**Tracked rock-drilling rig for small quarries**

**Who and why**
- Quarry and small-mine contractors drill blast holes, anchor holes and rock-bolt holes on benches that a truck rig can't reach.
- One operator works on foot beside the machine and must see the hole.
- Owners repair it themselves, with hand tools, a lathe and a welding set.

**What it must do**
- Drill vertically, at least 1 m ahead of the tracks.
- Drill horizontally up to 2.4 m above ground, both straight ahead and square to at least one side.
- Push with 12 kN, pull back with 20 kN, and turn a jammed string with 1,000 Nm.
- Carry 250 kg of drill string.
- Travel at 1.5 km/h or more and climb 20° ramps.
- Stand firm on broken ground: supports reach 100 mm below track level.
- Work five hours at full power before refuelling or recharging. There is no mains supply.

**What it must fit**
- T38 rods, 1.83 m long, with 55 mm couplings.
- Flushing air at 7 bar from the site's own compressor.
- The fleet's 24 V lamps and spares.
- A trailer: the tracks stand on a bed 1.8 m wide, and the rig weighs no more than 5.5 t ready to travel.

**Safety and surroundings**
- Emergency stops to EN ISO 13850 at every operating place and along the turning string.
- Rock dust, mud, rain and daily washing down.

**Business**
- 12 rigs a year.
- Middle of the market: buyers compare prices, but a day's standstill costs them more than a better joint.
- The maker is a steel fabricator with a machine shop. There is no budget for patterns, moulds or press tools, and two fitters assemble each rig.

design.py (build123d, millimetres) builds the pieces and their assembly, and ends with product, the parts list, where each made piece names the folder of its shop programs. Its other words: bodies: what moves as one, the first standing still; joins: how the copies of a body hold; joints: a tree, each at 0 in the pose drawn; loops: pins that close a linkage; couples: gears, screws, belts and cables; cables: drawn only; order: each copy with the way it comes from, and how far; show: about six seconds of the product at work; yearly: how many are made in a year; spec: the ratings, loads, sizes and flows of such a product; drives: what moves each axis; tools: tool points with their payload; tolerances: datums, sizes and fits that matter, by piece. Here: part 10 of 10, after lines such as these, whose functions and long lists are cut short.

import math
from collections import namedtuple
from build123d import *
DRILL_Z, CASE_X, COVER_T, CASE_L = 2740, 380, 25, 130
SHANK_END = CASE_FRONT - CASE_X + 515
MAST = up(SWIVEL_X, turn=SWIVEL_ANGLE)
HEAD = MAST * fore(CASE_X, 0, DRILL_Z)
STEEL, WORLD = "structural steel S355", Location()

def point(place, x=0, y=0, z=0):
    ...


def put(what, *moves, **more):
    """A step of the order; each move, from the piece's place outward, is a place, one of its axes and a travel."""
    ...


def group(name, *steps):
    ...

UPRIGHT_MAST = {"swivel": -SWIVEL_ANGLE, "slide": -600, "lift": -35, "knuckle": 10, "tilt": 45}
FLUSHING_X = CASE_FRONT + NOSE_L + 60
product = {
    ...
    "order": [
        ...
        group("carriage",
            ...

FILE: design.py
            group("drill head",
                group("motor cover",
                    put("Rear case cover-1"),
                    put("Rotation motor-1, Rotation motor shaft-1", MAST, "-x", 110),
                    put("Bolt M12x40-29..30", MAST, "-x", 290),
                    put("Pinion-1", MAST, "+x", 70),
                ),
                put("@motor cover"),
                group("spindle",
                    put("Spindle gear-1"),
                    put("Driver-1", MAST, "-x", 110),
                    put("Thrust sleeve-1", MAST, "+x", 120),
                    put("Spindle cone-1, Spindle cup-1", MAST, "-x", 40),
                    put("Spindle cone-2, Spindle cup-2", MAST, "+x", 40),
                ),
                put("@spindle", MAST, "+x", 190),
                put("Case dowel-1..2", MAST, "+x", 40),
                group("gear housing",
                    put("Gear case-1"),
                    put("Head sole-1", WORLD, "-z", 20),
                ),
                put("@gear housing", MAST, "+x", 650),
                put("Case dowel-3..4", MAST, "+x", 40),
                put("Front case cover-1", MAST, "+x", 150),
                put("Pinion bearing-1", MAST, "+x", 40),
                put("Bolt M12x180-1..6", MAST, "+x", 200),
                group("hammer",
                    put("Hammer body-1, Hammer piston-1"),
                    put("Spindle seal-1", MAST, "+x", 20),
                ),
                put("@hammer", MAST, "-x", 400),
                put("Bolt M12x45-37, Bolt M12x45-39..40", MAST, "-x", 620),
                put("Bolt M12x45-38", MAST, "-x", 50, WORLD, "+z", 100),
                put("Accumulator-1", WORLD, "-z", 120),
                put("Shank-1", MAST, "+x", 210),
                put("Nose shim-1", MAST, "+x", 540),
                group("bushed nose",
                    put("Nose-1"),
                    put("Guide bush-1", MAST, "+x", 80),
                    put("Spindle seal-2", MAST, "-x", 20),
                ),
                put("@bushed nose", MAST, "+x", 540),
                put("Bolt M10x40-1..4", MAST, "+x", 240),
                put("Flushing head-1", MAST, "+x", 380),
            ),
            put("@drill head", WORLD, "+z", 30),
            put("Bolt M16x35-12..17, Bolt M16x50-1..2", WORLD, "+z", 60),
            put("Carriage spacer-1..2", WORLD, "-z", 150),
            put("Carriage side pad-1..4", WORLD, "-z", 150),
            put("Carriage shim-1..2", WORLD, "-z", 120),
            put("Bolt M12x70-1..2, Bolt M12x70-4, Bolt M12x70-6..8", WORLD, "+z", 90),
            put("Bolt M12x70-3, Bolt M12x70-5", WORLD, "+z", 85, WORLD, "-y", 650),
        ),
        put("@carriage", WORLD, "+z", 170),
        put("Carriage retainer-1", WORLD, "-z", 26, MAST, "-x", 1100, WORLD, "-x", 500),
        put("Carriage retainer-2", WORLD, "-z", 26, MAST, "-x", 3600),
        put("Nut M12-1, Nut M12-5", WORLD, "-z", 18, WORLD, "+x", 150),
        put("Nut M12-2, Nut M12-4, Nut M12-6", WORLD, "-z", 18, WORLD, "-x", 300),
        put("Nut M12-3", WORLD, "-z", 18, WORLD, "-y", 2700),
        put("Nut M12-7", WORLD, "-z", 30),
        put("Nut M12-8", WORLD, "-z", 18, WORLD, "+y", 800),
        put("Bolt M12x16-1, Bolt M12x16-3", MAST, "-y", 40),
        put("Bolt M12x16-2, Bolt M12x16-4", MAST, "+y", 40),
        put("Feed chain-1", in_place="wound"),
        put("Hose carrier-1", WORLD, "+z", 490),
        put("Bolt M8x25-5..6", WORLD, "-z", 40),
        put("Nut M8-1..2", WORLD, "+z", 480),
        put("Bolt M8x25-7..8", WORLD, "-z", 38, WORLD, "+y", 1850),
        put("Nut M8-3..4", WORLD, "+z", 80),
        group("rod clamp",
            put("Clamp base-1"),
            put("Clamp wall-1..2", WORLD, "+z", 20),
            put("Clamp side-1..2", WORLD, "+z", 290),
            put("Clamp gusset-1..2", WORLD, "+z", 290),
            put("Foot plate-1", WORLD, "+z", 250),
            put("Clamp cylinder-1, Clamp piston-1", MAST, "-y", 110),
            put("Clamp cylinder-2, Clamp piston-2", MAST, "+y", 110),
            put("Bolt M12x35-3..6", MAST, "-y", 230),
            put("Bolt M12x35-7..10", MAST, "+y", 230),
            put("Clamp valve-1", MAST, "-y", 20),
            put("Clamp valve-2", MAST, "+y", 20),
            put("Banjo bolt-5..6", MAST, "-y", 50),
            put("Banjo bolt-7..8", MAST, "+y", 50),
            put("Rod guide-1", MAST, "-x", 40),
            put("Bolt M10x30-1..4", MAST, "-x", 50),
            put("Jaw-1..2", WORLD, "+z", 170),
            put("Jaw screw-1", MAST, "+y", 86, WORLD, "+z", 150),
            put("Jaw screw-2", MAST, "-y", 96, WORLD, "+z", 150),
        ),
        put("@rod clamp", MAST, "+x", 540),
        put("Bolt M12x35-11..16", WORLD, "+z", 50),
    ],
    "show": [
        {"move": {"right track": 180, "left track": 180, "swivel": UPRIGHT_MAST["swivel"], "slide": UPRIGHT_MAST["slide"]}, "seconds": 1.4},
        {"move": {**UPRIGHT_MAST, "right leg rod": 8, "left leg rod": 8, "right jack": 258, "left jack": 258}, "seconds": 1.6},
        {"move": {"swing": -12, "feed": -1300}, "seconds": 0.8},
        {"move": {"slide": -46}, "seconds": 0.5},
        {"move": {"feed": -100, "spindle": 900, "hammer": -30}, "seconds": 1.6, "steady": True},
        {"move": {"near jaw": 45, "far jaw": 45, "winch": 480}, "seconds": 0.7},
    ],
    "tolerances": {"together": [["Gear case", "Rear case cover"], ["Gear case", "Front case cover"], ["Head sole", "Carriage plate"]]},  # dowel holes are reamed with the pieces aligned and bolted
    "spec": {
        "grams": 4600000,
        "volts": 24,
        "flows": [{"of": "air", "bar": 7, "in": point(HEAD, 76, 0, FLUSHING_X - CASE_X), "out": point(HEAD, z=SHANK_END - 5), "bore": 12}],
    },
}
